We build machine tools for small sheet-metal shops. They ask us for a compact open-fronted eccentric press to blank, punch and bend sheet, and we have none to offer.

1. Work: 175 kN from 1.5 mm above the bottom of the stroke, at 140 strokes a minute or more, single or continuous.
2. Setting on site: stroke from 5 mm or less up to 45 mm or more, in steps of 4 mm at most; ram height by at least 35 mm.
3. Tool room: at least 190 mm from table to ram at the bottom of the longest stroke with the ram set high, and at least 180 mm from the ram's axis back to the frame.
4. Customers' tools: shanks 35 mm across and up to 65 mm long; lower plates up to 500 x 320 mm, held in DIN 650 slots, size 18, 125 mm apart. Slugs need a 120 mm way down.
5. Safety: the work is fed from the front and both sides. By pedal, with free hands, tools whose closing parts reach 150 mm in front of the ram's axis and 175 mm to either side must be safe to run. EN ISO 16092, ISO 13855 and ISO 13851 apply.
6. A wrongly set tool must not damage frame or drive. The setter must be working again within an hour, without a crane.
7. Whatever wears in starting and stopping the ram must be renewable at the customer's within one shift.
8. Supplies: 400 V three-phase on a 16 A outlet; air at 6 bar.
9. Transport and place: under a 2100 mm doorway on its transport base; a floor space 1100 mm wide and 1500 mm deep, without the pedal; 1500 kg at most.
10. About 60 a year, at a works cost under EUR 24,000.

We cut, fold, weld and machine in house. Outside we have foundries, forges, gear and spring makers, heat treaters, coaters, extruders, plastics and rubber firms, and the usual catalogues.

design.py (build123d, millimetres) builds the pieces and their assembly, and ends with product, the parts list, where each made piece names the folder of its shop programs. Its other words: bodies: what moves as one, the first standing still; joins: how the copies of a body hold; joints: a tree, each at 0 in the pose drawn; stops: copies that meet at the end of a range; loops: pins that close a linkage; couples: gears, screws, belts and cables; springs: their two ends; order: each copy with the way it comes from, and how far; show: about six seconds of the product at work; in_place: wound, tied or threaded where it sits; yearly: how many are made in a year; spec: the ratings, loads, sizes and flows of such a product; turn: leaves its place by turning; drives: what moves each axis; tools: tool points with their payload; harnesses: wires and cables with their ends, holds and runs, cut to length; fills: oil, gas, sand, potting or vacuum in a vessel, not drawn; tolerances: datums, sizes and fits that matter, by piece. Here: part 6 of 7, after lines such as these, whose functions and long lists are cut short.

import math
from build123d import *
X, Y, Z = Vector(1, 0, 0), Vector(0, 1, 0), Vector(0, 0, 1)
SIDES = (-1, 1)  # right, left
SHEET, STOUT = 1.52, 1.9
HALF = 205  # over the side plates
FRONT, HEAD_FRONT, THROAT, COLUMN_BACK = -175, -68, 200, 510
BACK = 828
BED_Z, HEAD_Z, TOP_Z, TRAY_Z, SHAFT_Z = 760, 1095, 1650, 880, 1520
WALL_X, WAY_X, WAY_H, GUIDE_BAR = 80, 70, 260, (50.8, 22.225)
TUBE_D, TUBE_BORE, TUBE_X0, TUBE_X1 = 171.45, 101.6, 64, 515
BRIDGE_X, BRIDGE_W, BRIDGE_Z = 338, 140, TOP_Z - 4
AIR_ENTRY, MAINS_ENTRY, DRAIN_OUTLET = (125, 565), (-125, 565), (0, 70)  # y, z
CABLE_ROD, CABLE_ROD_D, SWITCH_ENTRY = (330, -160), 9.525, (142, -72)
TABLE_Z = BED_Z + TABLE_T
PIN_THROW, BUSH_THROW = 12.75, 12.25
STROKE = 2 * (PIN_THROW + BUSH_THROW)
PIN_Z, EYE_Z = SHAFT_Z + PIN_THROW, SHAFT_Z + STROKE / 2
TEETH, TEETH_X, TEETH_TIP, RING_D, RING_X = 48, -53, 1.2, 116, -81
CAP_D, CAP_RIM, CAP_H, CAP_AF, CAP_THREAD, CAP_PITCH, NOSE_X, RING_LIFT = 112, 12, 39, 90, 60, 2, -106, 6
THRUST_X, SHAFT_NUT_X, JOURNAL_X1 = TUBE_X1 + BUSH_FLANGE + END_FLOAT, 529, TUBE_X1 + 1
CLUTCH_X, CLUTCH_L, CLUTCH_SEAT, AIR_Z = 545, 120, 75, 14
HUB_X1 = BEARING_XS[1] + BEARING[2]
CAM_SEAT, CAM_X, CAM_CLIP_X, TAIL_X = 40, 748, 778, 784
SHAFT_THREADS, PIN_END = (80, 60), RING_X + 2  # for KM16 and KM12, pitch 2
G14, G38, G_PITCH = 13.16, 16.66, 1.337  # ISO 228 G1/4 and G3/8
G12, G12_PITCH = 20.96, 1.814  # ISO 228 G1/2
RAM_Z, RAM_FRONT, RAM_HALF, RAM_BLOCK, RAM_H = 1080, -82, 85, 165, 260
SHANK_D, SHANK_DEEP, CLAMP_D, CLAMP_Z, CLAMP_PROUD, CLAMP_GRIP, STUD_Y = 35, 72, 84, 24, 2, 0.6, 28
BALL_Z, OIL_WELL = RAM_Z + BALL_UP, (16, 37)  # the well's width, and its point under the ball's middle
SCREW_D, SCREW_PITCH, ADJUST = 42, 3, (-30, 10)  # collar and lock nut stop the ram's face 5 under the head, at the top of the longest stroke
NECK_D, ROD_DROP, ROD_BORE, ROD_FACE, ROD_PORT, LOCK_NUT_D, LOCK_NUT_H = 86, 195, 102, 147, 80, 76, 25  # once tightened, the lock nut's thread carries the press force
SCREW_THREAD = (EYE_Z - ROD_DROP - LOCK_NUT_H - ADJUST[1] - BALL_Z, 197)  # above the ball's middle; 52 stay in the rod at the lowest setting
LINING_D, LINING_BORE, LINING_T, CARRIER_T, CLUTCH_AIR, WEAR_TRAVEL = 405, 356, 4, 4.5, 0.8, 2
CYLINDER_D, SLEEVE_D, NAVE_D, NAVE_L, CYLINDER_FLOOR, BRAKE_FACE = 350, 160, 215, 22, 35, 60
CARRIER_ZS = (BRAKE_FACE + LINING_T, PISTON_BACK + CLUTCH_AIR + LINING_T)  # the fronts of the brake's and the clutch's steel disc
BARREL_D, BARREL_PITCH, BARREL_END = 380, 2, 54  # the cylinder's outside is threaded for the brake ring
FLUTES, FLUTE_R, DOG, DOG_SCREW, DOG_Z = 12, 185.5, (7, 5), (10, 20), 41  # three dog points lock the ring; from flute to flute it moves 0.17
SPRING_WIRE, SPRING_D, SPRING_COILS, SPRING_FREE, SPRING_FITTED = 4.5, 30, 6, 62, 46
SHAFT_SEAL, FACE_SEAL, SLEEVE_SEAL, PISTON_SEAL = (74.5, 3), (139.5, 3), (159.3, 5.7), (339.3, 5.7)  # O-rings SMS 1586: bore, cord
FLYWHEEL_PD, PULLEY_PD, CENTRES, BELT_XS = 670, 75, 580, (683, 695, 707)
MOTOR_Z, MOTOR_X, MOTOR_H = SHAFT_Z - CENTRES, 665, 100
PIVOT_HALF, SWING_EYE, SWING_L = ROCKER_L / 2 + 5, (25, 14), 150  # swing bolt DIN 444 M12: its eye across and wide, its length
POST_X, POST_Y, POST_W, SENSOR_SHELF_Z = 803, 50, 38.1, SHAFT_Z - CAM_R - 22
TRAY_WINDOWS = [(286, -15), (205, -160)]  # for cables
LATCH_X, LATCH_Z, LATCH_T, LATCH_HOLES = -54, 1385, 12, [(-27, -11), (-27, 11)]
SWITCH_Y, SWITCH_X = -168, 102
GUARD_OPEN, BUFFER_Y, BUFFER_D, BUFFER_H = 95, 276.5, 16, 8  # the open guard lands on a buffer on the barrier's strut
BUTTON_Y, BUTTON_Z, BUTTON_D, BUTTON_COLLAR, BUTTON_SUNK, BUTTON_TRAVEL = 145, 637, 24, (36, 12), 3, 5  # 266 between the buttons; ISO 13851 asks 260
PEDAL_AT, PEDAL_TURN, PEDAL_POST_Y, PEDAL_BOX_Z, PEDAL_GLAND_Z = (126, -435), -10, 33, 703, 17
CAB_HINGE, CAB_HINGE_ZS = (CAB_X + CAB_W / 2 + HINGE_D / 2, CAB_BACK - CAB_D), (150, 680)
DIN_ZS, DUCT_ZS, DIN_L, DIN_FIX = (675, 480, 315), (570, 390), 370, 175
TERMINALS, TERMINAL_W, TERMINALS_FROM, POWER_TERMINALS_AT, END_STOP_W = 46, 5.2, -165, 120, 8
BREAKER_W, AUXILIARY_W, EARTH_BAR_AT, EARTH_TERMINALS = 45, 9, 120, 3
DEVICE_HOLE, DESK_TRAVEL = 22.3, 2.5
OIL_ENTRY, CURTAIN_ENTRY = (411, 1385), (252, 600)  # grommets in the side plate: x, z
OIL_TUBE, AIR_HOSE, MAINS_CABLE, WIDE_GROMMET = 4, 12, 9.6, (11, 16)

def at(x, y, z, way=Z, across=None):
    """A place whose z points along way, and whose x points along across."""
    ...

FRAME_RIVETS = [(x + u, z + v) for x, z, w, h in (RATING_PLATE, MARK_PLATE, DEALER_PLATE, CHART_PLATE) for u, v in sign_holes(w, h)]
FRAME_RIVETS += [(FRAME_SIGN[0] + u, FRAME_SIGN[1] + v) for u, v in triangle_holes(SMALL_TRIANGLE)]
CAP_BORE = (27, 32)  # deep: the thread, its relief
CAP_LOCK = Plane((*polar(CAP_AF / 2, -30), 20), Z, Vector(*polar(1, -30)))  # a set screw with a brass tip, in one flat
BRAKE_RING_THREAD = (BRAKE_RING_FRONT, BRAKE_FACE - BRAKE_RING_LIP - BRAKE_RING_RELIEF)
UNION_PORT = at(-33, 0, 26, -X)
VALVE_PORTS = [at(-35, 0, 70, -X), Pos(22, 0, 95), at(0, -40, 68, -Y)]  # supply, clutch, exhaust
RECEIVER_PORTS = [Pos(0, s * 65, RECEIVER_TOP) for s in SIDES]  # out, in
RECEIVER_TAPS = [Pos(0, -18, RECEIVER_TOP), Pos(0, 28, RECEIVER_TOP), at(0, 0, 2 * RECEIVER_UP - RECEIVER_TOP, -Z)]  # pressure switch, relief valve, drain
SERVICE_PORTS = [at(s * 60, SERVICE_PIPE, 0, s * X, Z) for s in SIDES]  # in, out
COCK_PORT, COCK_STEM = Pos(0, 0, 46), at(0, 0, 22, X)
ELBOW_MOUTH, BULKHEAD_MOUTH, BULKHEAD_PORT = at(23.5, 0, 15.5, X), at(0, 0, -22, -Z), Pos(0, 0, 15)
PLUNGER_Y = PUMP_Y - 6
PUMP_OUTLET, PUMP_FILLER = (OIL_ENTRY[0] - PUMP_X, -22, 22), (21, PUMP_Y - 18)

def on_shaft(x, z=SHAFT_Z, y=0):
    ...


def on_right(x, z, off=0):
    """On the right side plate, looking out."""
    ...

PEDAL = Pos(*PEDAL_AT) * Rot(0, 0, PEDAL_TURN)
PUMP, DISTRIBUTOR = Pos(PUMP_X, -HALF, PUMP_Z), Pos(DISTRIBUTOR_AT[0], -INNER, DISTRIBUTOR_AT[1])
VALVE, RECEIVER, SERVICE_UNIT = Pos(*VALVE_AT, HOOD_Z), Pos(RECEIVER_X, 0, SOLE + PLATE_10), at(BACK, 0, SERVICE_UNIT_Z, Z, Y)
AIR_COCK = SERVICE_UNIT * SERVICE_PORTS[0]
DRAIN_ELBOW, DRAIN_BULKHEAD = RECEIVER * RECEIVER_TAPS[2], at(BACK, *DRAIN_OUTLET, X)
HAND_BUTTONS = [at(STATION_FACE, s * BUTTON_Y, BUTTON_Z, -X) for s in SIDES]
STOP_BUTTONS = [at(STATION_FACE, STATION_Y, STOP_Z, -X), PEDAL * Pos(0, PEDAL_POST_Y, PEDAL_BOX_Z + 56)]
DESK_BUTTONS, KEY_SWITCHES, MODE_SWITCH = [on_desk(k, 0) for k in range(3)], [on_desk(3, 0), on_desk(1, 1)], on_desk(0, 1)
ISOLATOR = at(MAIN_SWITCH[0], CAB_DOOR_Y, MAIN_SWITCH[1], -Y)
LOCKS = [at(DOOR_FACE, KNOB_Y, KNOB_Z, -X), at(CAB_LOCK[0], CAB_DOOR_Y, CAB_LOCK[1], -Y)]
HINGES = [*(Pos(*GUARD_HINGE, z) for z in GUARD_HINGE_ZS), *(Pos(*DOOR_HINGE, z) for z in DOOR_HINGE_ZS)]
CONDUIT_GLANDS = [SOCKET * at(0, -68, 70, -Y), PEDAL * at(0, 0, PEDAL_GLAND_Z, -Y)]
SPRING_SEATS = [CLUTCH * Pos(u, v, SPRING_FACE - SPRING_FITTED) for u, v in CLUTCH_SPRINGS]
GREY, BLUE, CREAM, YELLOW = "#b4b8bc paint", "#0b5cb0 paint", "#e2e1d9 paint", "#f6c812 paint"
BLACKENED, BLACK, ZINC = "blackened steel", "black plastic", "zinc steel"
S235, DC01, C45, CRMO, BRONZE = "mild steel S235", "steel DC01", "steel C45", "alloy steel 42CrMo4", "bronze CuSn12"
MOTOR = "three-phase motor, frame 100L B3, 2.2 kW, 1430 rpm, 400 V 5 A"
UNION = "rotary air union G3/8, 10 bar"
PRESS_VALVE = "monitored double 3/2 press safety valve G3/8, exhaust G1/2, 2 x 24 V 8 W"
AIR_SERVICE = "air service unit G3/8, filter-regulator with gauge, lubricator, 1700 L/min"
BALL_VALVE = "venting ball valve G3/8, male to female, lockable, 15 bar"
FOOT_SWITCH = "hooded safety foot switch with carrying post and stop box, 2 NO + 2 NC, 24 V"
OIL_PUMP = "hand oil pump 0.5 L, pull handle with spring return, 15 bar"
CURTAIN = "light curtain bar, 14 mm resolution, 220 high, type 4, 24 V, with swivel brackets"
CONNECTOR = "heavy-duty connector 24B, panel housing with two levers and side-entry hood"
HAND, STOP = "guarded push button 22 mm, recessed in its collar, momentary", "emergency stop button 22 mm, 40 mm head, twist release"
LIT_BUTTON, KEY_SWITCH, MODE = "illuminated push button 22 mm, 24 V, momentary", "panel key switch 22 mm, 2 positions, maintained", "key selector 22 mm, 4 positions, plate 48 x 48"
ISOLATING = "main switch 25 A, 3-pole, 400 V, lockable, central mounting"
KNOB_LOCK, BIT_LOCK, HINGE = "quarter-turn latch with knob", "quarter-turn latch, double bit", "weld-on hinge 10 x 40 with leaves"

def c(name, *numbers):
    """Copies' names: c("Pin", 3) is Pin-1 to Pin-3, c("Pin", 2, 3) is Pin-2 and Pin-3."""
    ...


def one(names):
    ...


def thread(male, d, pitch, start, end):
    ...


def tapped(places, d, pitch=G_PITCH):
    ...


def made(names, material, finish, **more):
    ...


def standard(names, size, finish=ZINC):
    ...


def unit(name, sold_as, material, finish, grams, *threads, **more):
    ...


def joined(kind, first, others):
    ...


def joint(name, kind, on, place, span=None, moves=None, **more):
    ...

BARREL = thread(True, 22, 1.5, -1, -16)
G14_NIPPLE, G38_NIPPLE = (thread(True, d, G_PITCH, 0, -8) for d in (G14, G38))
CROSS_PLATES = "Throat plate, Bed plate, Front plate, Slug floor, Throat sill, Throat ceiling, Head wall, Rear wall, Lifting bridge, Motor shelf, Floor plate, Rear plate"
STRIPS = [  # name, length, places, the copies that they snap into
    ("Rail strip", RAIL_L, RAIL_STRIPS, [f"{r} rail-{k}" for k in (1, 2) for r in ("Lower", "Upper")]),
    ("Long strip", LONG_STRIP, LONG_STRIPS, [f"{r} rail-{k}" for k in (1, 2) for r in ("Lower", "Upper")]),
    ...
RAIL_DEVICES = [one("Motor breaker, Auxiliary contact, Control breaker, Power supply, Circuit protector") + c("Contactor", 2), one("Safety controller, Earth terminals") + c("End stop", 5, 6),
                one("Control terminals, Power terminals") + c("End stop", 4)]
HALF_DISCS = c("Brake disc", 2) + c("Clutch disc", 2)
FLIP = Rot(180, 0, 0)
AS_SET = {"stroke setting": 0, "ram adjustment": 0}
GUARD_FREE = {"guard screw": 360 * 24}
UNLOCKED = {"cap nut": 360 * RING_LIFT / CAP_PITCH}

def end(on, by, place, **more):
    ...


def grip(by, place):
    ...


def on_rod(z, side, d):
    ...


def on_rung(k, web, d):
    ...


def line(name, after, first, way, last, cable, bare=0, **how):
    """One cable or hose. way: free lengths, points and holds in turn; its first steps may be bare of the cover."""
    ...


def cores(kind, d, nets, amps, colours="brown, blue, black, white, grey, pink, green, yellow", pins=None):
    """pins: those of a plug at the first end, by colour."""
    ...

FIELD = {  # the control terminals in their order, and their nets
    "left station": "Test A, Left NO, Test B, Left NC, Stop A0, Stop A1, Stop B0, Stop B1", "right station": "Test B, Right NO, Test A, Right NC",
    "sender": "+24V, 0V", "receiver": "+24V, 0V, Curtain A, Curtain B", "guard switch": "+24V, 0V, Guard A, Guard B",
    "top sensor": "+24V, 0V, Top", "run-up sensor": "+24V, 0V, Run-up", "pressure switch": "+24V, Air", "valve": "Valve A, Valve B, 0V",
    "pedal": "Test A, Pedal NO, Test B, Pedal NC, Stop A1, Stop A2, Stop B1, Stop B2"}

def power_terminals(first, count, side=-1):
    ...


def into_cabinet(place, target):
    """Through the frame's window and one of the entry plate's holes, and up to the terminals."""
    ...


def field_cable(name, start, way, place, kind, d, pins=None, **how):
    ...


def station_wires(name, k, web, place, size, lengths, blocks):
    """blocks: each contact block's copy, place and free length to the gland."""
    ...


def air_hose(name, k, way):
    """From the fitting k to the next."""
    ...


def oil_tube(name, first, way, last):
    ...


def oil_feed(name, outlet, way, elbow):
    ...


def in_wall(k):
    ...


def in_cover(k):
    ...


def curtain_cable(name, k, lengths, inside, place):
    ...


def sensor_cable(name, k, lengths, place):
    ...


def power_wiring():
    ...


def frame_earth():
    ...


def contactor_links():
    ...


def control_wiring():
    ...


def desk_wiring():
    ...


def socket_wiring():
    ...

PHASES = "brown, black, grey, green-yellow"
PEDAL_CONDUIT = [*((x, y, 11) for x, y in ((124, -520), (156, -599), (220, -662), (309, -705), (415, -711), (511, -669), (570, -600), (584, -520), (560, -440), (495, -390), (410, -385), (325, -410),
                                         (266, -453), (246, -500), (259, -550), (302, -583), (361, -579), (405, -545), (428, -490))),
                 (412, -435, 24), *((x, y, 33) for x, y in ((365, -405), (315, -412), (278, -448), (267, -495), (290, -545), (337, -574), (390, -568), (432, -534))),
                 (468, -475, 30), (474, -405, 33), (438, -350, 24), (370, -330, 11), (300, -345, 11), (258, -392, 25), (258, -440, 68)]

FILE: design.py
# Supply: 3 x 400 V, fused 10 A slow on site, by the mains cable to the power terminals and the main switch, 25 A.
#   400 V 5 A: motor breaker, two contactors in series, motor cable, motor 2.2 kW.
#   Earth: from the mains terminal to the bridged earth terminals, and from a clamp of its own there to each of motor, frame, rail supply, cabinet and door.
#   24 V, its 0 V earthed: control breaker, rail supply 5 A, circuit protector 3 A, safety controller, the desk's buttons and keys, counter and the control terminals:
#   1-8 left station (button, stop), 9-12 right button, 13-14 curtain sender, 15-18 curtain receiver, 19-22 guard switch,
#   23-28 cam sensors, 29-30 pressure switch, 31-33 press valve (2 x 8 W), 34-41 pedal socket (treadle, stop).
#   The two-channel safety controller alone feeds each valve coil and each contactor, from a safe output of its own; buttons, pedal and stops carry its test pulses.
#   A stop button drops valve and contactors; curtain, guard, low air and an overrun of the top cam drop the valve. Each trip stays latched until the yellow reset button
#   is pressed and let go. The motor then needs the white start button, and a stroke needs both hands (within 0.5 s) or the pedal anew.
#   The motor breaker's auxiliary contact lies in series with the red stop button. When either opens, the controller drops contactors and valve, and bars strokes until the motor is started anew.
#   Only the mode key's setting position sets the ram guard's switch aside: the pedal is then dead, and the valve is fed only while both hand buttons are held.
# Air: 6 bar by the lockable cock, service unit, receiver, press valve, rotary union, quick exhaust valves, clutch; without air or current the springs set the brake.
#   The receiver's pressure drives its water through a tube to the cock outside the rear plate.
# Oil: hand pump, distributor, both gibs, both main bushes and the rod's eye, and from there through the screw to the ball.
HARNESSES = [
    line("Pedal cable", "@plug", end("Pedal base-1", "lead", CONDUIT_GLANDS[1] * Pos(0, 0, -12)), [2590, *PEDAL_CONDUIT],
         end("Pedal socket-1", "heavy-duty 24", CONDUIT_GLANDS[0] * Pos(0, 0, -12), drawn="Pedal plug-1", amps=16, fitted_in_place=True),
         cores("8x0.75 cable", 8.5, FIELD["pedal"], 0.1), cover="conduit 16"),
    station_wires("left station", 2, -1, 5, 0.5, (41, 780, 450), [("Contact block-2", HAND_BUTTONS[1], 100), ("Contact block-3", STOP_BUTTONS[0], 115)]),
    station_wires("right station", 1, -4, 4, 1, (41, 730, 430), [("Contact block-1", HAND_BUTTONS[0], 100)]),
    curtain_cable("sender", 2, (150, 130, 405), [(285, 100, 580), on_rung(1, 1, 10), 495, (430, -40, 310)], 6),
    curtain_cable("receiver", 1, (150, 130, 360), [(285, -130, 570), on_rung(1, -6, 10), 455, (420, -115, 300)], 7),
    field_cable("guard switch", end("Guard switch-1", "lead", at(SWITCH_X, SWITCH_Y + 18, TOP_Z + 9, Y)),
                [135, (108, -110, 1672), (130, -78, 1680), grip("Conduit grommet-1", at(*SWITCH_ENTRY, BRIDGE_Z + STOUT, -Z)), 600, (160, -115, 1520), (280, -140, 1220),
                 on_rod(1100, -X, 10), 342, on_rod(760, -X, 10), 342, on_rod(420, -X, 10), 512, (360, -120, 250)], 8, "4x0.25 cable", 4.5, cover="conduit 7"),
    sensor_cable("top sensor", 1, (146, 146, 600, 490), 3),
    sensor_cable("run-up sensor", 2, (146, 146, 595, 480), 2),
    field_cable("pressure switch", end("Pressure switch-1", "lead", RECEIVER * RECEIVER_TAPS[0] * Pos(0, 0, 55)), [510, (620, -30, 425), (520, -90, 300)], 10, "2x0.5 cable", 5),
    field_cable("valve", end("Valve coils-1", "lead", VALVE * Pos(-14, -20, 140)),
                [690, (745, -135, 1075), *((COLUMN_BACK + TRAY_WINDOWS[1][0], TRAY_WINDOWS[1][1], z) for z in (980, 760)), on_rung(2, -8, 5.3), 470, (550, -145, 360)], 1, "3x0.5 cable", 5.3),
    line("Motor cable", "Rail cap-8", end("Motor case-1", "lead", at(MOTOR_X - 92, -68, MOTOR_Z + 120, -Y)),
         [500, (540, -135, 1050), (380, -160, 950), on_rod(800, X, 8), 402, on_rod(400, X, 8), 535, (400, -100, 200), *into_cabinet(9, power_terminals(1, 4))], power_terminals(1, 4),
         cores("4x1.5 cable", 8, "U, V, W, PE", 5, PHASES)),
    line("Mains cable", "Rail cap-8", {"by": "open", "at": (BACK + 75, MAINS_ENTRY[0], MAINS_ENTRY[1] - 150), "out": Z},
         [195, grip("Mains gland-1", at(BACK + 8, *MAINS_ENTRY, X)), 230, (740, -125, 560), on_rung(2, -6, MAINS_CABLE), 485, (545, -115, 320), *into_cabinet(0, power_terminals(7, 4))], power_terminals(7, 4),
         cores("4x2.5 mains cable", MAINS_CABLE, "L1, L2, L3, PE", 5.5, PHASES)),
    frame_earth(), power_wiring(), contactor_links(), control_wiring(), desk_wiring(), socket_wiring(),
    air_hose("Supply hose", 1, [455, (880, 130, 620), (BACK + 12, *AIR_ENTRY), (BACK - 20, *AIR_ENTRY), (710, 95, 500)]),
    air_hose("Valve hose", 3, [640, (715, -85, 720), (682, -95, 912)]),
    air_hose("Clutch hose", 5, [285, {"tie": "Sensor post-1", "at": (POST_X, POST_Y - (POST_W + AIR_HOSE) / 2 - 0.2, 1260), "along": Z}, 207]),
    line("Drain tube", "Valve screw-2", end("Drain elbow-1", "fitting", DRAIN_ELBOW * ELBOW_MOUTH), [108], end("Drain bulkhead-1", "fitting", DRAIN_BULKHEAD * BULKHEAD_MOUTH), {"kind": "blue PU hose 8x6", "d": 8}),
    oil_tube("Pump tube", ("Pump lid-1", PUMP * Pos(*PUMP_OUTLET)), [330, (OIL_ENTRY[0], -229, 1360), (OIL_ENTRY[0], -HALF, OIL_ENTRY[1]), (OIL_ENTRY[0], -180, OIL_ENTRY[1]), (350, -110, 1385)], ("Oil distributor-1", DISTRIBUTOR * at(42, 32, 0, Y))),
    oil_feed("Right gib tube", -2, [295, (195, -176, 1580), *in_wall(1), 380, (40, -160, 1600), (18, -135, 1470)], 1),
    oil_feed("Rod tube", -1, [550, (215, -150, 1570), (200, 0, 1625), (170, 125, 1632), *in_wall(2), 275, (20, 160, 1640), (-40, 110, 1645)], 5),
    oil_feed("Left gib tube", 0, [600, (240, -150, 1570), (230, 0, 1625), (185, 155, 1632), *in_wall(3), 390, (35, 172, 1590), (20, 160, 1450)], 2),
    oil_feed("Front bush tube", 1, [270, (240, -130, 1520), *in_cover(1), 150, (180, -88, 1680)], 3),
    oil_feed("Rear bush tube", 2, [305, (350, -125, 1520), *in_cover(2), 135, (438, -86, 1680)], 4),
]

product = {
    "name": "C-frame eccentric press, 200 kN",
    "yearly": 60,
    "pieces": {
        **made(f"Left side plate, Right side plate, {CROSS_PLATES}, Bed rib, Left guide bar, Right guide bar, Cable rod, Cable rung, Pivot lug, Ear, Front foot, Rear foot, Front gusset, Rear gusset, Tray, Motor rocker, Rocker bar, Post foot, Sensor post, Sensor shelf", S235, GREY),
        **made("Bearing tube", "structural steel S355", GREY),
        **made("Way plate", "structural steel S355", "steel"),
        **made("Top cover, Service cover, Slug bin", DC01, GREY),
        **made("Front skid, Rear skid", "pine", "pine"),
        **made("Table", C45, "steel"),
        **made("Front bush, Rear bush, Rod liner, Gib strip", BRONZE, "bronze"),
        **made("Eccentric shaft", CRMO, "steel", threads=[
            thread(True, CAP_THREAD, CAP_PITCH, (PIN_THROW, 0, PIN_END - 5), (PIN_THROW, 0, NOSE_X)), thread(True, SHAFT_THREADS[0], 2, JOURNAL_X1 + 3, CLUTCH_X), thread(True, SHAFT_THREADS[1], 2, HUB_X1 + 3, CAM_X)]),
        **made("Cap nut", CRMO, "steel", threads=[thread(False, CAP_THREAD, CAP_PITCH, 0, CAP_BORE[0]), thread(False, 8, 1.25, tuple(CAP_LOCK.origin), tuple(CAP_LOCK.offset((CAP_THREAD - CAP_AF) / 2).origin))]),
        **made("Eccentric bush, Ball seat, Shear ring, Shear punch", CRMO, "steel"),
        **made("Lock ring", CRMO, BLACKENED),
        **made("Adjusting screw", CRMO, BLACKENED, threads=[thread(True, SCREW_D, SCREW_PITCH, *SCREW_THREAD)]),
        **made("Screw lock nut", C45, BLACKENED, threads=[thread(False, SCREW_D, SCREW_PITCH, 0, LOCK_NUT_H)]),
        **made("Connecting rod", "ductile iron GJS-600", GREY, threads=[thread(False, SCREW_D, SCREW_PITCH, -ROD_DROP, 95 - ROD_DROP)]),
        **made("Ram", "ductile iron GJS-600", GREY, threads=[thread(False, 14, 2, (0, s * STUD_Y, CLAMP_Z), (28, s * STUD_Y, CLAMP_Z)) for s in SIDES]),

        **made("Thrust collar", C45, "steel", threads=[thread(False, SHAFT_THREADS[0], 2, 0, SHAFT_NUT_X - THRUST_X)]),
        **made("Shank clamp, Right gib, Left gib, Anchor pin, Drive pin, Bearing spacer, Cam flange, Cam, Pulley washer", C45, "steel"),
        **made("Ball retainer, Pin washer", C45, BLACKENED),
        **made("Shear disc", "spring steel", "steel"),
        **made("Retainer spacer", DC01, BLACKENED),
        **made("Clutch housing", "ductile iron GJS-600", "steel", threads=[thread(True, BARREL_D, BARREL_PITCH, NAVE_L, BARREL_END)]),
        **made("Brake ring", "ductile iron GJS-600", "steel", threads=[thread(False, BARREL_D, BARREL_PITCH, *BRAKE_RING_THREAD)]),
        **made("Clutch piston, Clutch hub", "ductile iron GJS-600", "steel"),
        **made("Brake disc, Clutch disc, Disc strap", "structural steel S355", BLACKENED),
        **made("Clutch spring, Seat spring", "spring steel", BLACKENED),
        **made("Guide pin", CRMO, "steel"),
        **made("Eye bush", BRONZE, "bronze"),
        **made("Bearing cover", S235, "steel"),
        **made("Fuse cover", S235, BLACKENED),
        **made("Flywheel", S235, "dark grey paint"),
        **made("Pulley", "cast iron", "dark grey paint"),
        **made("Hood, Hood front, Hood back, Hatch, Ram guard, Guard roof, Base door, Apron, Cabinet bracket", DC01, BLUE),
        **made("Front rim, Hood rim, Apron boss", S235, BLUE),
        **made("Guard latch", S235, "#e0b84a paint"),
        **made("Base door seal, Cabinet seal", "foam", "black rubber"),
        **made("Lower rail, Upper rail, Strut, Curtain post, Mirror post, Station arm", "aluminium 6063-T6", "aluminium"),
        **made("Mirror clip", "aluminium 6061-T6", "aluminium"),
        **made("Right top panel, Left top panel, Rear panel", "PC", "clear"),
        **made("Station wrap, Outer cheek, Inner cheek, Right station front, Left station front", DC01, YELLOW),
        **made("Station lug, Station backing", S235, YELLOW),
        **made("Cabinet shell, Cabinet roof, Cabinet floor, Cabinet door, Door frame", DC01, CREAM),
        **made("Chassis boss", S235, CREAM),
        **made("Chassis", "galvanised steel DX51D", ZINC),
        **made("Desk panel, Mark plate, Dealer plate, Chart plate", "aluminium 5052-H32", "aluminium"),
        **made("Rating plate", "aluminium 5052-H32", "#1896dc paint"),
        **made("Warning sign, Small warning sign", "aluminium 5052-H32", YELLOW),

        # thread lock goes on the screws and nuts of clutch, brake ring, quick exhaust valves, disc straps, anchor pins, flywheel, motor, pulley, ball retainer, gib strips, struts, arms and latch
        **standard("Top cover screw, Service cover screw, Hatch screw, Pump screw", "ISO7380 M6x12"),
        **standard("Hood back screw", "ISO7380 M6x8"),
        **standard("Actuator screw, Station screw", "ISO7380 M4x8"),
        **standard("Slot screw", "ISO7380 M5x12"),
        **standard("Clip screw", "ISO7380 M5x16"),
        **standard("Earth stud", "ISO7380 M6x16"),
        **standard("Apron screw", "ISO7380 M6x35"),
        **standard("Mirror post screw", "ISO7380 M8x40"),
        **standard("Switch screw", "ISO4762 M4x20"),
        **standard("Latch screw", "ISO4762 M5x16"),
        **standard("Distributor screw, Exhaust valve screw", "ISO4762 M5x25"),
        **standard("Earth screw", "ISO4762 M6x10"),
        **standard("Service unit screw, Cabinet screw, Chassis screw", "ISO4762 M6x12"),
        **standard("Ear screw, Guard screw", "ISO4762 M6x16"),
        **standard("Cam screw", "ISO4762 M6x40", BLACKENED),
        **standard("Arm screw", "ISO4762 M6x90"),
        **standard("Strut rod", "ROD M6x195"),
        **standard("Receiver screw, Hood foot screw", "ISO4762 M8x12"),
        **standard("Post screw", "ISO4762 M8x16"),
        **standard("Valve screw", "ISO4762 M8x20"),
        **standard("Retainer screw", "ISO4762 M10x35", BLACKENED),
        **standard("Hub screw", "ISO4762 M10x40", BLACKENED),  # class 10.9
        **standard("Pin screw", "ISO4762 M12x25", BLACKENED),
        **standard("Drive pin screw", "ISO4762 M12x60", BLACKENED),
        **standard("Table screw", "ISO4762 M16x50", BLACKENED),
        **standard("Strip screw", "ISO10642 M5x16"),
        **standard("Fuse cover screw", "ISO10642 M6x16", BLACKENED),
        **standard("Bearing cover screw", "ISO10642 M6x20"),
        **standard("Tray screw", "ISO10642 M8x25"),
        **standard("Bracket bolt", "ISO4017 M6x16"),
        **standard("Strap bolt", "ISO4017 M8x16", BLACKENED),
        **standard("Pulley bolt", "ISO4017 M10x25"),
        **standard("Motor bolt", "ISO4017 M10x40"),
        **standard("Gib adjuster", "ISO4017 M10x60", BLACKENED),
        **standard("Gib bolt", "ISO4017 M10x80", BLACKENED),
        **standard("Pivot bolt", "ISO4017 M12x30"),
        **standard("Desk screw, Rail screw", "TAPPING 4.2x9.5"),
        **standard("Socket screw, Tank screw", "TAPPING 4.2x13"),
        **standard("Clamp stud", "ROD M14x150", BLACKENED),
        **standard("Latch nut", "ISO4032 M5"),
        **standard("Earth nut, Strut nut", "ISO4032 M6"),
        **standard("Adjuster nut", "ISO4032 M10", BLACKENED),
        **standard("Motor nut", "ISO4032 M10"),
        **standard("Tension nut", "ISO4032 M12"),
        **standard("Hatch nut, Bracket nut", "CLINCH M6"),
        **standard("Cam washer", "ISO7089 M6", BLACKENED),
        **standard("Gib washer", "ISO7089 M10", BLACKENED),
        **standard("Skid washer", "ISO7089 M12"),
        **standard("Clamp washer", "ISO7089 M14", BLACKENED),
        **standard("Table dowel", "ISO2338 12x40", "steel"),
        **standard("Bush pin", "ISO2338 6x16", "steel"),
        **standard("Arm pin", "ISO2338 8x90", "steel"),
        **standard("Bearing inner ring, Bearing outer ring", "BEARING 6213", "steel"),
        **{name: {"bought": "ORING {:g}x{:g}".format(*size), "material": "rubber NBR", "finish": "black rubber"}
           for name, size in (("Shaft seal", SHAFT_SEAL), ("Face seal", FACE_SEAL), ("Sleeve seal", SLEEVE_SEAL), ("Piston seal", PISTON_SEAL))},

        **unit("Skid screw", "coach screw DIN 571 12 x 60", "steel", ZINC, 62, thread(True, 12, -5, -18, -60)),
        **unit("Eye bolt", "high-tensile eye bolt M20, grade 8, sizes of DIN 580", "steel", ZINC, 450, thread(True, 20, 2.5, 0, -30)),  # the plain one lifts only 1200 kg
        **unit("Cap lock screw", "set screw with brass tip M8 x 12", "steel", BLACKENED, 3, thread(True, 8, 1.25, 0, -12)),
        **unit("Jack screw", "square head screw DIN 479 M10 x 30", "steel", BLACKENED, 25, thread(True, 10, 1.5, 0, -30)),
        **unit("Brake ring screw", "set screw with dog point ISO 4028 M10 x 20", "steel", BLACKENED, 8, thread(True, DOG_SCREW[0], 1.5, DOG[1] + 1, DOG_SCREW[1])),
        **unit("Earth washer", "toothed contact washer DIN 6798 A 6.4", "spring steel", ZINC, 0.4),
        **unit("Clamp nut", "long hexagon nut M14 x 40", "steel", BLACKENED, 85, thread(False, 14, 2, 0, 40)),
        **unit("Shaft nut", "self-locking shaft nut KM16, M80 x 2", "steel", "steel", 400, thread(False, 80, 2, 0, 15)),
        **unit("Flywheel nut", "self-locking shaft nut KM12, M60 x 2", "steel", "steel", 170, thread(False, 60, 2, 0, 11)),
        **unit("Locking assembly", "self-centring taper locking assembly 75 x 115, nine M10, 7200 N m", C45, "steel", 2400),
        **unit("Cam key", "parallel key DIN 6885 A 12 x 8 x 25", C45, "steel", 17),
        **unit("Lining", "friction lining half ring 405 x 356 x 4, moulded and ground, asbestos-free, friction 0.35", "bakelite", "#6b5a48 plastic", 100),
        **unit("Circlip", "shaft circlip DIN 471 40 x 1.75", "spring steel", BLACKENED, 6, flexible=True),
        **unit("Housing plug", "taper screw plug DIN 906 M10 x 1", "steel", BLACKENED, 4, thread(True, 10, 1, 0, -8)),
        **unit("Union rotor", UNION, "steel", "steel", 60, thread(True, G38, G_PITCH, 0, -11)),
        **unit("Union body", UNION, "aluminium", "aluminium", 140, *tapped([UNION_PORT], G38)),
        **unit("Motor case", MOTOR, "aluminium", "grey paint", 15620),
        **unit("Motor shaft", MOTOR, C45, "steel", 6380, thread(False, 10, 1.5, 60, 38)),
        **unit("Tension stud", "swing bolt DIN 444 LB M12 x 150", "steel", ZINC, 150, thread(True, 12, 1.75, -20, -SWING_L)),
        **unit("Tension washer", "heavy washer DIN 6340 M12, tempered", "steel", BLACKENED, 33),
        **unit("Belt", "wedge belt SPZ 2487", "rubber", "black rubber", 180, flexible=True),
        **unit("Cam sensor", "inductive proximity sensor M12 x 60 with front nut, 2 mm, PNP 24 V", "brass", "nickel", 33, thread(True, 12, 1, 0, -26)),
        **unit("Sensor nut", "thin nut M12 x 1", "brass", "nickel", 5, thread(False, 12, 1, 0, 4)),
        **unit("Press valve", PRESS_VALVE, "aluminium", "dark grey paint", 1400, *tapped(VALVE_PORTS[:2], G38), *tapped(VALVE_PORTS[2:], G12, G12_PITCH)),
        **unit("Valve coils", PRESS_VALVE, "copper and PA6", BLACK, 350),
        **unit("Silencer", "exhaust silencer G1/2", "aluminium", "aluminium", 150, thread(True, G12, G12_PITCH, 0, -10)),
        **unit("Quick exhaust valve", "flanged quick exhaust valve DN 12 with its O-rings and silencer, 3000 L/min, 10 bar", "aluminium", "aluminium", 110),
        **unit("Air receiver", "air receiver 10 L, 11 bar, with saddles", "steel", BLUE, 5900, *tapped(RECEIVER_PORTS, G38), *tapped(RECEIVER_TAPS, G14)),
        **unit("Pressure switch", "pressure switch G1/4, opens under 5.5 bar, 24 V", "brass and PA6", BLACK, 95, G14_NIPPLE),
        **unit("Relief valve", "safety relief valve G1/4, set to 7 bar", "brass", "brass", 55, G14_NIPPLE),
        **unit("Drain elbow", "push-in elbow G1/4, 8 mm tube, swivelling, 10 bar", "brass and PBT", "nickel", 22, G14_NIPPLE),
        **unit("Drain bulkhead", "push-in bulkhead fitting M14 x 1, 8 mm tube to G1/4 female, 10 bar", "brass", "nickel", 46, thread(True, 14, 1, 0, -19), *tapped([BULKHEAD_PORT], G14)),
        **unit("Drain cock", "drain cock G1/4", "brass", "brass", 28, G14_NIPPLE),
        **unit("Air service unit", AIR_SERVICE, "aluminium", "grey paint", 540, *tapped(SERVICE_PORTS, G38)),
        **unit("Air bowl", AIR_SERVICE, "PC", "clear", 42),
        **unit("Drip dome", AIR_SERVICE, "PC", "clear", 5),
        **unit("Regulator knob", AIR_SERVICE, "PA6", BLACK, 65),
        **unit("Air gauge", AIR_SERVICE, "steel and brass", "black paint", 60),
        **unit("Air cock", BALL_VALVE, "brass", "nickel", 130, G38_NIPPLE, *tapped([COCK_PORT], G38)),
        **unit("Air cock handle", BALL_VALVE, "brass", "#e23b32 paint", 30),
        **unit("Air plug", "quick coupling nipple DN 7.2, G3/8", "brass", "brass", 30, G38_NIPPLE),
        **unit("Hose fitting", "push-in pneumatic fitting G3/8, 12 mm tube, straight, 10 bar", "brass", "nickel", 40, G38_NIPPLE),
        **unit("Hinge pin half", HINGE, S235, "steel", 17),
        **unit("Hinge socket half", HINGE, S235, "steel", 12),
        **unit("Cabinet hinge pin", HINGE + ", right hand", S235, "steel", 17),
        **unit("Cabinet hinge socket", HINGE + ", right hand", S235, "steel", 12),
        **unit("Guard buffer", "rubber buffer 16 x 8 with stud M5 x 8, 70 Shore A", "rubber", "black rubber", 5, thread(True, 5, 0.8, 0, -8)),
        **unit("Guard switch", "coded non-contact safety switch 24 V", "PBT", "#f0b400 plastic", 40),
        **unit("Guard actuator", "coded actuator for a safety switch", "PBT", "#f0b400 plastic", 20, *(thread(False, 4, 0.7, (s * 11, 0, 0), (s * 11, 0, 9)) for s in SIDES)),
        **unit("Knob housing", KNOB_LOCK, "PA6", BLACK, 20, BARREL),
        **unit("Door knob", KNOB_LOCK, "PA6", BLACK, 40),
        **unit("Knob tongue", KNOB_LOCK, "steel", ZINC, 25),
        **unit("Lock housing", BIT_LOCK, "zinc", "chrome", 55, BARREL),
        **unit("Lock spindle", BIT_LOCK, "zinc", "chrome", 24),
        **unit("Lock tongue", BIT_LOCK, "steel", ZINC, 50),
        **unit("Lock nut", "panel nut M22 x 1.5", "steel", ZINC, 10, thread(False, 22, 1.5, 0, 5)),
        **unit("Corner angle", "corner bracket 28 x 28 for profile 30", "aluminium", "aluminium", 20),
        **unit("Slot nut", "hammer nut, slot 8, M5, steel", "steel", ZINC, 4, thread(False, 5, 0.8, 1.5, -4.3)),
        **unit("Rail cap", "end cap for profile 30 x 30", "PA6", BLACK, 3),
        **{name: unit(name, f"slot 8 cover strip, cut to {long:g}", "PVC", BLACK, long / 60, flexible=True)[name] for name, long, _, _ in STRIPS},
        **unit("Mirror", "deflecting mirror for light curtains 34 x 392 x 3", "glass", "chrome", 100),
        **unit("Curtain body", CURTAIN, "aluminium", "#fbbd08 paint", 260),
        **unit("Curtain window", CURTAIN, "acrylic", BLACK, 10),
        **unit("Curtain cap", CURTAIN, "PA6", BLACK, 50),
        **unit("Hand button bezel", HAND, "zinc", "chrome", 30, BARREL),
        **unit("Hand button", HAND, "PA6", BLACK, 4),
        **unit("Stop button bezel", STOP, "zinc", "chrome", 30, BARREL),
        **unit("Stop button", STOP, "PA6", "#e23b32 plastic", 15),
        **unit("Contact block", "contact and lamp block with ring nut for 22 mm devices, 24 V 3 A", "PA6", "grey plastic", 30, thread(False, 22, 1.5, -SHEET, -9)),
        **unit("Gland", "cable gland M16 x 1.5", "PA6", BLACK, 7, thread(True, 16, 1.5, 0, -8)),
        **unit("Gland nut", "gland nut M16 x 1.5", "PA6", BLACK, 1, thread(False, 16, 1.5, 0, 5)),
        **unit("Pedal base", FOOT_SWITCH, "zinc", "#353b44 paint", 1500, thread(False, 20, 1.5, (0, 0, PEDAL_GLAND_Z), (0, 12, PEDAL_GLAND_Z))),
        **unit("Pedal hood", FOOT_SWITCH, "aluminium", "#f29a0c paint", 900),
        **unit("Treadle", FOOT_SWITCH, "PA6", BLACK, 90),
        **unit("Pedal post", FOOT_SWITCH, "steel", "#3a3d42 paint", 540),
        **unit("Stop box", FOOT_SWITCH, "PC", BLACK, 70),
        **unit("Stop box lid", FOOT_SWITCH, "PC", "#f6d81c plastic", 50, thread(False, 22, 1.5, 28, 12)),
        **unit("Main switch plate", ISOLATING, "PA6", "#f6c812 plastic", 40, BARREL),
        **unit("Main switch knob", ISOLATING, "PA6", "#c0302a plastic", 30),
        **unit("Main switch body", ISOLATING, "PA6", "grey plastic", 150, thread(False, 22, 1.5, -SHEET, -9)),
        **unit("Desk button bezel", LIT_BUTTON, "PA6", "light grey plastic", 8, BARREL),
        **unit("Motor start button", LIT_BUTTON, "PC", "white plastic", 5),
        **unit("Motor stop button", LIT_BUTTON, "PC", "#ee3c3c plastic", 5),
        **unit("Reset button", LIT_BUTTON, "PC", "#f6b80c plastic", 5),
        **unit("Key switch bezel", KEY_SWITCH, "zinc", "chrome", 45, BARREL),
        **unit("Control key", KEY_SWITCH, "zinc", BLACK, 24),
        **unit("Key barrel", KEY_SWITCH, "zinc", BLACK, 18),
        **unit("Mode switch plate", MODE, "PA6", "dark grey plastic", 25, BARREL),
        **unit("Mode key", MODE, "zinc", BLACK, 24),
        **unit("Counter", "stroke counter 24 V, snap-in, cut-out 50 x 25", "ABS", BLACK, 60),
        **unit("Pedal socket", CONNECTOR, "aluminium", "#9aa1a6 paint", 260),
        **unit("Pedal plug", CONNECTOR, "aluminium", "#9aa1a6 paint", 330, thread(False, 20, 1.5, (0, -68, 70), (0, -56, 70))),
        **unit("Conduit gland", "straight fitting M20 x 1.5 for corrugated conduit", "PA6", BLACK, 15, thread(True, 20, 1.5, 0, -10)),
        **unit("DIN rail", f"top-hat rail 35 x 7.5, cut to {DIN_L}", "steel", ZINC, 130),
        **unit("Wire duct", f"slotted wiring duct 30 x 60, cut to {DIN_L}", "PVC", "grey plastic", 90),
        **unit("Duct cover", f"cover for wiring duct 30, cut to {DIN_L}", "PVC", "grey plastic", 28, flexible=True),
        **unit("End stop", "end stop for top-hat rail 35", "PA6", "dark grey plastic", 10),
        **unit("Motor breaker", "motor protection breaker 3-pole, 4 to 6.3 A, 400 V", "PA6-GF30 V0", "light grey plastic", 280),
        **unit("Auxiliary contact", "side auxiliary contact for a motor protection breaker, 1 NO, 9 wide, 24 V 2 A", "PA6-GF30 V0", "light grey plastic", 45),
        **unit("Contactor", "mini contactor, 3-pole, 400 V 9 A, mirror contact, coil 24 V", "PA6-GF30 V0", "light grey plastic", 130),
        **unit("Control breaker", "circuit breaker 2-pole C2 400 V", "PA6-GF30 V0", "light grey plastic", 136),
        **unit("Power supply", "rail power supply 400 V to 24 V 5 A 120 W", "PA6-GF30 V0", "light grey plastic", 432),
        **unit("Circuit protector", "electronic circuit breaker 24 V 3 A, 12.5 wide", "PA6-GF30 V0", "light grey plastic", 65),
        **unit("Safety controller", "press safety controller, category 4 PL e, 24 safe inputs, 4 safe outputs 2 A, 4 test and 4 signal outputs, 135 wide, 24 V", "PC V0", "#f6c812 plastic", 650),
        **unit("Control terminals", f"strip of {TERMINALS} rail terminals 2.5 mm2 24 A", "PA6-GF30 V0", "grey plastic", 340),
        **unit("Power terminals", "strip of 10 rail terminals 2.5 mm2 24 A, four for earth", "PA6-GF30 V0", "grey plastic", 85),
        **unit("Earth terminals", f"strip of {EARTH_TERMINALS} bridged earth rail terminals 2.5 mm2", "PA6-GF30 V0", "#9bc53d plastic", 33),
        **unit("Pump lid", OIL_PUMP, "aluminium", "black paint", 260, thread(False, 14, 1.5, (*PUMP_FILLER, 4), (*PUMP_FILLER, 0)), thread(False, 14, 1.5, (0, PLUNGER_Y, 4), (0, PLUNGER_Y, -6))),
        **unit("Pump gland", OIL_PUMP, "steel", ZINC, 28, thread(True, 14, 1.5, 0, -9)),
        **unit("Pump tank", OIL_PUMP, "PA6", "clear", 80),
        **unit("Pump handle", OIL_PUMP, "steel", BLACK, 50),
        **unit("Pump cap", OIL_PUMP, "PA6", "#e23b32 plastic", 4, thread(True, 14, 1.5, 0, -5)),
        **unit("Pump lock washer", "spring lock washer DIN 127 B6", "spring steel", ZINC, 0.9),
        **unit("Oil distributor", "oil distributor with five metering units, 4 mm tube", "brass", "brass", 380),
        **unit("Oil elbow", "push-in elbow M8 x 1, 4 mm tube", "brass", "nickel", 14, thread(True, 8, 1, 0, -7)),
        **unit("Pump grommet", "snap bushing 12 x 16", "TPE", "white plastic", 4),
        **unit("Side grommet", "snap bushing 16 x 16", "TPE", BLACK, 3),
        **unit("Wall grommet", "snap bushing 12 x 38", "TPE", "white plastic", 4),
        **unit("Cover grommet", "snap bushing 12 x 2", "TPE", "white plastic", 1),
        **unit("Throat grommet", "snap bushing 16 x 25", "TPE", BLACK, 4),
        **unit("Conduit grommet", "snap bushing 16 x 2", "TPE", BLACK, 2),
        **unit("Hose grommet", "snap bushing 16 x 10", "TPE", BLACK, 3),
        **unit("Window grommet", "snap bushing 70 x 16", "TPE", BLACK, 14),
        **unit("Entry plate", "round membrane grommet plate 70 for 12 cables", "TPE", "grey plastic", 30),
        **unit("Mains gland", "cable gland M20 x 1.5", "PA6", BLACK, 11, thread(True, 20, 1.5, 0, -9)),
        **unit("Tie base", "adhesive base for cable ties 28 x 28", "PA6", "white plastic", 2),
        **unit("Drive rivet", "round head grooved pin ISO 8746 3 x 6", "steel", ZINC, 0.5),
        **unit("Sign rivet", "blind rivet 3 x 6, dome head", "aluminium", "aluminium", 0.3, set=True),
        **unit("Hood rivet", "blind rivet 3 x 6, dome head", "aluminium", "aluminium", 0.3, set=True),
    },
    "bodies": {
        "frame": [],  # with the motor's rocker, clamped once the belts are tight, the brake disc, which floats on its pins, and the pedal, which stands free
        "crank": [*one("Eccentric shaft, Thrust collar, Shaft nut, Clutch housing, Brake ring, Face seal, Clutch hub, Locking assembly, Bearing spacer, Flywheel nut, Cam key, Cam flange, Cam, Union rotor"),
                  *c("Housing plug", 3), *c("Quick exhaust valve", 3), *c("Exhaust valve screw", 6), *c("Brake ring screw", 3),
                  *c("Shaft seal", 2), *c("Clutch spring", 12), *c("Guide pin", 4), *c("Hub screw", 6), *c("Bearing inner ring", 2), *c("Cam washer", 2), *c("Cam screw", 2), "Circlip-5"],
        "clutch": one("Clutch piston, Piston seal, Sleeve seal"),
        "flywheel": [*one("Flywheel, Bearing cover"), *c("Bearing outer ring", 2), *c("Drive pin", 2), *c("Drive pin screw", 2), *c("Bearing cover screw", 6)],
        "clutch disc": [*c("Clutch disc", 2), *c("Lining", 5, 8), *c("Disc strap", 3, 4), *c("Strap bolt", 9, 16), *c("Eye bush", 3, 4), *c("Circlip", 3, 4)],
        "motor": one("Motor shaft, Pulley, Pulley washer, Pulley bolt"),
        "cap nut": one("Cap nut, Cap lock screw"),  # the lock screw is eased before the nut turns
        "lock ring": one("Lock ring"),
        "eccentric bush": one("Eccentric bush"),
        "rod": [*one("Connecting rod, Rod liner"), "Oil elbow-5"],
        "adjusting screw": one("Adjusting screw"),
        "lock nut": one("Screw lock nut"),
        "ram": [*one("Ram, Shear ring, Shear disc, Shear punch, Seat spring, Ball seat, Ball retainer, Fuse cover, Shank clamp"), *c("Retainer spacer", 2), *c("Retainer screw", 4), *c("Jack screw", 4),
                *c("Fuse cover screw", 2), *c("Clamp stud", 2), *c("Clamp washer", 2), *c("Clamp nut", 2)],
        "guard screw": one("Guard screw"),
        "ram guard": [*one("Ram guard, Guard roof, Guard latch, Guard actuator, Warning sign"), *c("Latch screw", 2), *c("Latch nut", 2), *c("Actuator screw", 2), *c("Hinge socket half", 2), *c("Sign rivet", 3)],
        "base door": [*one("Base door, Knob housing, Lock nut"), *c("Hinge socket half", 3, 4)],
        "door knob": one("Door knob, Knob tongue"),
        "cabinet door": [*one("Cabinet door, Door frame, Lock housing, Main switch plate, Main switch body"), "Lock nut-2", "Warning sign-2", "Tie base-2", "Earth stud-2", *c("Earth washer", 3, 4), *c("Earth nut", 3, 4),
                         *c("Cabinet hinge socket", 2), *c("Sign rivet", 4, 6)],
        "cabinet lock": one("Lock spindle, Lock tongue"),
        "main switch": one("Main switch knob"),
        "mode key": one("Mode key"),
        "control key": one("Control key"),
        "pedal key": one("Key barrel"),
        "motor start": one("Motor start button"),
        "motor stop": one("Motor stop button"),
        "reset": one("Reset button"),
        "right button": ["Hand button-1"],
        "left button": ["Hand button-2"],
        "station stop": ["Stop button-1"],
        "pedal stop": ["Stop button-2"],
        "treadle": one("Treadle"),
        "oil pump": one("Pump handle"),
        "air cock": one("Air cock handle"),
    },
    "joins": [
        # fillet and bevel welds, MAG
        *joined("weld", "Left side plate-1", [*one(CROSS_PLATES + ", Left guide bar"), "Ear-2", "Front foot-2", "Rear foot-2", *c("Front gusset", 3, 4), *c("Rear gusset", 3, 4), *c("Hinge pin half", 4)]),
        *joined("weld", "Right side plate-1", [*one(CROSS_PLATES + ", Right guide bar, Ear, Front foot, Rear foot"), *c("Front gusset", 2), *c("Rear gusset", 2)]),
        *joined("weld", "Throat plate-1", one("Bed plate, Slug floor, Throat sill, Throat ceiling, Floor plate")),
        *(join for rib in c("Bed rib", 2) for join in joined("weld", rib, one("Left side plate, Right side plate, Bed plate"))),
        *joined("weld", "Head wall-1", one("Throat ceiling, Bearing tube, Way plate, Left guide bar, Right guide bar")),
        ["Bearing tube-1", "Rear wall-1", "weld"], ["Bed plate-1", "Front plate-1", "weld"], ["Floor plate-1", "Rear plate-1", "weld"], *joined("weld", "Motor rocker-1", c("Rocker bar", 2)),
        *joined("weld", "Motor shelf-1", c("Pivot lug", 2)),
        *joined("weld", "Cable rod-1", one("Floor plate, Lifting bridge")),
        *(join for rung in c("Cable rung", 2) for join in joined("weld", rung, one("Left side plate, Right side plate"))),
        *([f"{end} gusset-{k + 1}", f"{end} foot-{k // 2 + 1}", "weld"] for end in ("Front", "Rear") for k in range(4)),
        *joined("weld", "Sensor post-1", one("Post foot, Sensor shelf")),
        # corner seams in sheet, TIG, ground flush
        ["Hood rim-1", "Hood-1", "weld"], ["Front rim-1", "Hood front-1", "weld"],
        *joined("weld", "Ram guard-1", ["Guard roof-1", *c("Hinge socket half", 2)]),
        *joined("weld", "Apron-1", c("Apron boss", 2)),
        *joined("weld", "Base door-1", c("Hinge socket half", 3, 4)),
        *joined("weld", "Door frame-1", ["Cabinet door-1", *c("Cabinet hinge socket", 2)]),
        *joined("weld", "Cabinet shell-1", [*one("Cabinet roof, Cabinet floor"), *c("Chassis boss", 4), *c("Cabinet hinge pin", 2)]),
        *(join for k in (1, 2) for join in joined("weld", f"Station wrap-{k}", [f"Outer cheek-{k}", f"Inner cheek-{k}", *c("Station lug", 2 * k - 1, 2 * k)])),
        *(join for k in (1, 2) for join in joined("weld", f"Station backing-{k}", [f"Station wrap-{k}", f"Outer cheek-{k}", f"Inner cheek-{k}"])),
        *joined("press", "Bearing tube-1", one("Front bush, Rear bush") + c("Bush pin", 2)), ["Bush pin-1", "Front bush-1", "press"], ["Bush pin-2", "Rear bush-1", "press"],
        *joined("press", "Front plate-1", c("Arm pin", 2)),
        ["Rod liner-1", "Connecting rod-1", "press"],
        *joined("press", "Bed plate-1", c("Table dowel", 2)),
        *joined("press", "Flywheel-1", c("Bearing outer ring", 2)),
        *joined("press", "Clutch hub-1", c("Guide pin", 4)),
        *joined("press", "Locking assembly-1", one("Eccentric shaft, Clutch hub")),
        *(join for k, half in enumerate(HALF_DISCS, 1) for join in joined("glue", half, c("Lining", 2 * k - 1, 2 * k))),  # bonded hot, with phenolic adhesive
        *([clip, bush, "snap"] for clip, bush in zip(c("Circlip", 5), [*c("Eye bush", 4), "Eccentric shaft-1"])),
        *joined("press", "Hood-1", c("Hatch nut", 4)), *joined("press", "Hood back-1", c("Hatch nut", 5, 8)), *joined("press", "Cabinet bracket-1", c("Bracket nut", 6)),  # clinched into the sheet
        *joined("press", "Right side plate-1", c("Drive rivet", len(FRAME_RIVETS))),
        *([cap, bar, "press"] for cap, bar in zip(c("Rail cap", 8), 2 * STRIPS[0][3])),
        *([strip, bar, "snap"] for name, _, places, bars in STRIPS for strip, bar in zip(c(name, len(places)), bars)),
        *(join for bar, devices in zip(c("DIN rail", 3), RAIL_DEVICES) for join in joined("snap", bar, devices)),
        *([cover, duct, "snap"] for cover, duct in zip(c("Duct cover", 2), c("Wire duct", 2))),
        *joined("snap", "Right side plate-1", one("Window grommet, Pump grommet, Side grommet")), ["Side grommet-2", "Left side plate-1", "snap"], ["Hose grommet-1", "Rear plate-1", "snap"],
        *joined("snap", "Head wall-1", c("Wall grommet", 3)), *joined("snap", "Throat plate-1", c("Throat grommet", 2)), *joined("snap", "Top cover-1", [*c("Cover grommet", 2), "Conduit grommet-1"]),
        ["Slug bin-1", "Slug floor-1", "rests"], ["Counter-1", "Desk panel-1", "snap"], ["Entry plate-1", "Cabinet bracket-1", "snap"],
        ["Pedal plug-1", "Pedal socket-1", "snap"],  # the socket's two levers latch it
        *(join for k in (1, 2) for join in ([f"Curtain window-{k}", f"Curtain body-{k}", "glue"], *joined("press", f"Curtain body-{k}", c("Curtain cap", 2 * k - 1, 2 * k)))),
        ["Base door seal-1", "Front plate-1", "glue"], ["Cabinet seal-1", "Cabinet shell-1", "glue"],
        ["Tie base-1", "Cabinet shell-1", "glue"], ["Tie base-2", "Cabinet door-1", "glue"],
    ],
    "joints": [
        joint("crank", "hinge", "frame", on_shaft(TUBE_X0 + 60), after=AS_SET),  # it runs at any stroke and shut height once both are locked
        joint("flywheel", "hinge", "frame", on_shaft(BELT_XS[1])),
        joint("motor", "hinge", "frame", on_shaft(MOTOR_X, MOTOR_Z)),
        joint("clutch", "slide", "crank", on_shaft(CLUTCH_X + CLUTCH_L / 2), [0, CLUTCH_AIR]),
        joint("clutch disc", "slide", "flywheel", on_shaft(CLUTCH_X + CARRIER_ZS[1]), [-CLUTCH_AIR, 0]),  # it floats on its pins while the clutch is off
        joint("cap nut", "screw", "crank", at(RING_X, 0, PIN_Z, -X), [0, 360 * (RING_X - NOSE_X + 1) / CAP_PITCH], pitch=CAP_PITCH, comes_out=True),
        joint("lock ring", "slide", "crank", at(RING_X, 0, PIN_Z, -X), [0, RING_LIFT], after=UNLOCKED),
        joint("stroke setting", "hinge", "crank", on_shaft(0, PIN_Z), moves="eccentric bush", after={**UNLOCKED, "lock ring": RING_LIFT}, holds_by=one("Lock ring, Eccentric bush")),
        joint("rod", "hinge", "eccentric bush", on_shaft(0, EYE_Z)),
        joint("ram adjustment", "screw", "rod", Pos(0, 0, EYE_Z - ROD_DROP), [360 * mm / SCREW_PITCH for mm in ADJUST], "adjusting screw", pitch=SCREW_PITCH,
              after={"lock nut": -360 * ADJUST[1] / SCREW_PITCH}, holds_by=one("Screw lock nut, Connecting rod")),  # the nut is run back only as far as the ram is to rise
        joint("lock nut", "screw", "adjusting screw", Pos(0, 0, EYE_Z - ROD_DROP), [-360 * ADJUST[1] / SCREW_PITCH, 0], pitch=SCREW_PITCH),
        joint("ram", "slide", "frame", Pos(WAY_X, 0, BALL_Z), [ADJUST[0] - STROKE, ADJUST[1]]),
        joint("guard screw", "screw", "frame", on_right(LATCH_X, LATCH_Z), [0, GUARD_FREE["guard screw"]], pitch=1, comes_out=True),
        joint("ram guard", "hinge", "frame", HINGES[0] * FLIP, [0, GUARD_OPEN], after=GUARD_FREE, holds_by="hand"),
        joint("base door", "hinge", "frame", HINGES[2] * FLIP, [0, 140], after={"door knob": 90}, holds_by="hand"),
        joint("door knob", "hinge", "base door", LOCKS[0], [0, 90]),
        joint("cabinet door", "hinge", "frame", Pos(*CAB_HINGE, CAB_HINGE_ZS[0]), [0, 210], after={"cabinet lock": 90}, holds_by="hand", lifts_off=True),
        joint("cabinet lock", "hinge", "cabinet door", LOCKS[1], [0, 90]),
        joint("main switch", "hinge", "cabinet door", ISOLATOR * FLIP, [0, 90]),
        joint("mode key", "hinge", "frame", MODE_SWITCH * FLIP, [0, 135]),
        *(joint(name, "hinge", "frame", place * FLIP, [0, 90]) for name, place in zip(("control key", "pedal key"), KEY_SWITCHES)),
        *(joint(name, "slide", "frame", place * FLIP, [0, DESK_TRAVEL]) for name, place in zip(("motor start", "motor stop", "reset"), DESK_BUTTONS)),
        *(joint(name, "slide", "frame", place * FLIP, [0, BUTTON_TRAVEL]) for name, place in zip(("right button", "left button", "station stop", "pedal stop"), HAND_BUTTONS + STOP_BUTTONS)),
        joint("treadle", "hinge", "frame", PEDAL * at(0, 98, 22, -X), [0, 11]),
        joint("oil pump", "slide", "frame", PUMP * Pos(0, PLUNGER_Y), [0, 25]),
        joint("air cock", "hinge", "frame", AIR_COCK * COCK_STEM, [0, 90]),
    ],
    "stops": [*({"joint": "clutch", "at": travel, "between": ["Clutch piston-1", lining]} for travel, lining in ((0, "Lining-2"), (CLUTCH_AIR, "Lining-5"))),
              {"joint": "clutch disc", "at": -CLUTCH_AIR, "between": ["Lining-5", "Clutch piston-1"]}, {"joint": "clutch disc", "at": 0, "between": ["Lining-6", "Clutch hub-1"]},
              {"joint": "ram guard", "at": GUARD_OPEN, "between": one("Ram guard, Guard buffer")}],
    "springs": [{"copy": copy, "from": ["clutch", place.position], "to": ["crank", place.position + X * SPRING_FITTED]} for copy, place in zip(c("Clutch spring", 12), SPRING_SEATS)],
    "loops": [{"between": ["adjusting screw", "ram"], "at": [0, 0, BALL_Z], "axis": X, "type": "ball"}],
    "couples": [{"follows": "motor", "drive": "flywheel", "between": one("Pulley, Flywheel"), "belt": "Belt-1"}],
    "drives": [
        {"joint": "flywheel", "by": one("Motor case, Motor shaft"), "rated": 125, "peak": 300, "speed": 960, "brake": False},
        {"joint": "crank", "by": one("Clutch disc, Clutch hub"), "rated": 125, "peak": 4400, "speed": 960, "brake": True},  # the peak comes out of the flywheel, through the clutch at 5.5 bar
        {"joint": "clutch", "by": one("Clutch housing, Clutch piston"), "rated": 41800, "peak": 45600, "speed": 30, "brake": False},  # at 5.5 and at 6 bar
    ],
    "tools": [{"on": "Ram-1", "at": [0, 0, RAM_Z], "payload_kg": 25}, {"on": "Table-1", "at": [0, 0, TABLE_Z], "payload_kg": 100}],
    "fills": [{"in": "Pump tank-1", "of": "mineral oil", "litres": 0.25}],
    "harnesses": HARNESSES,
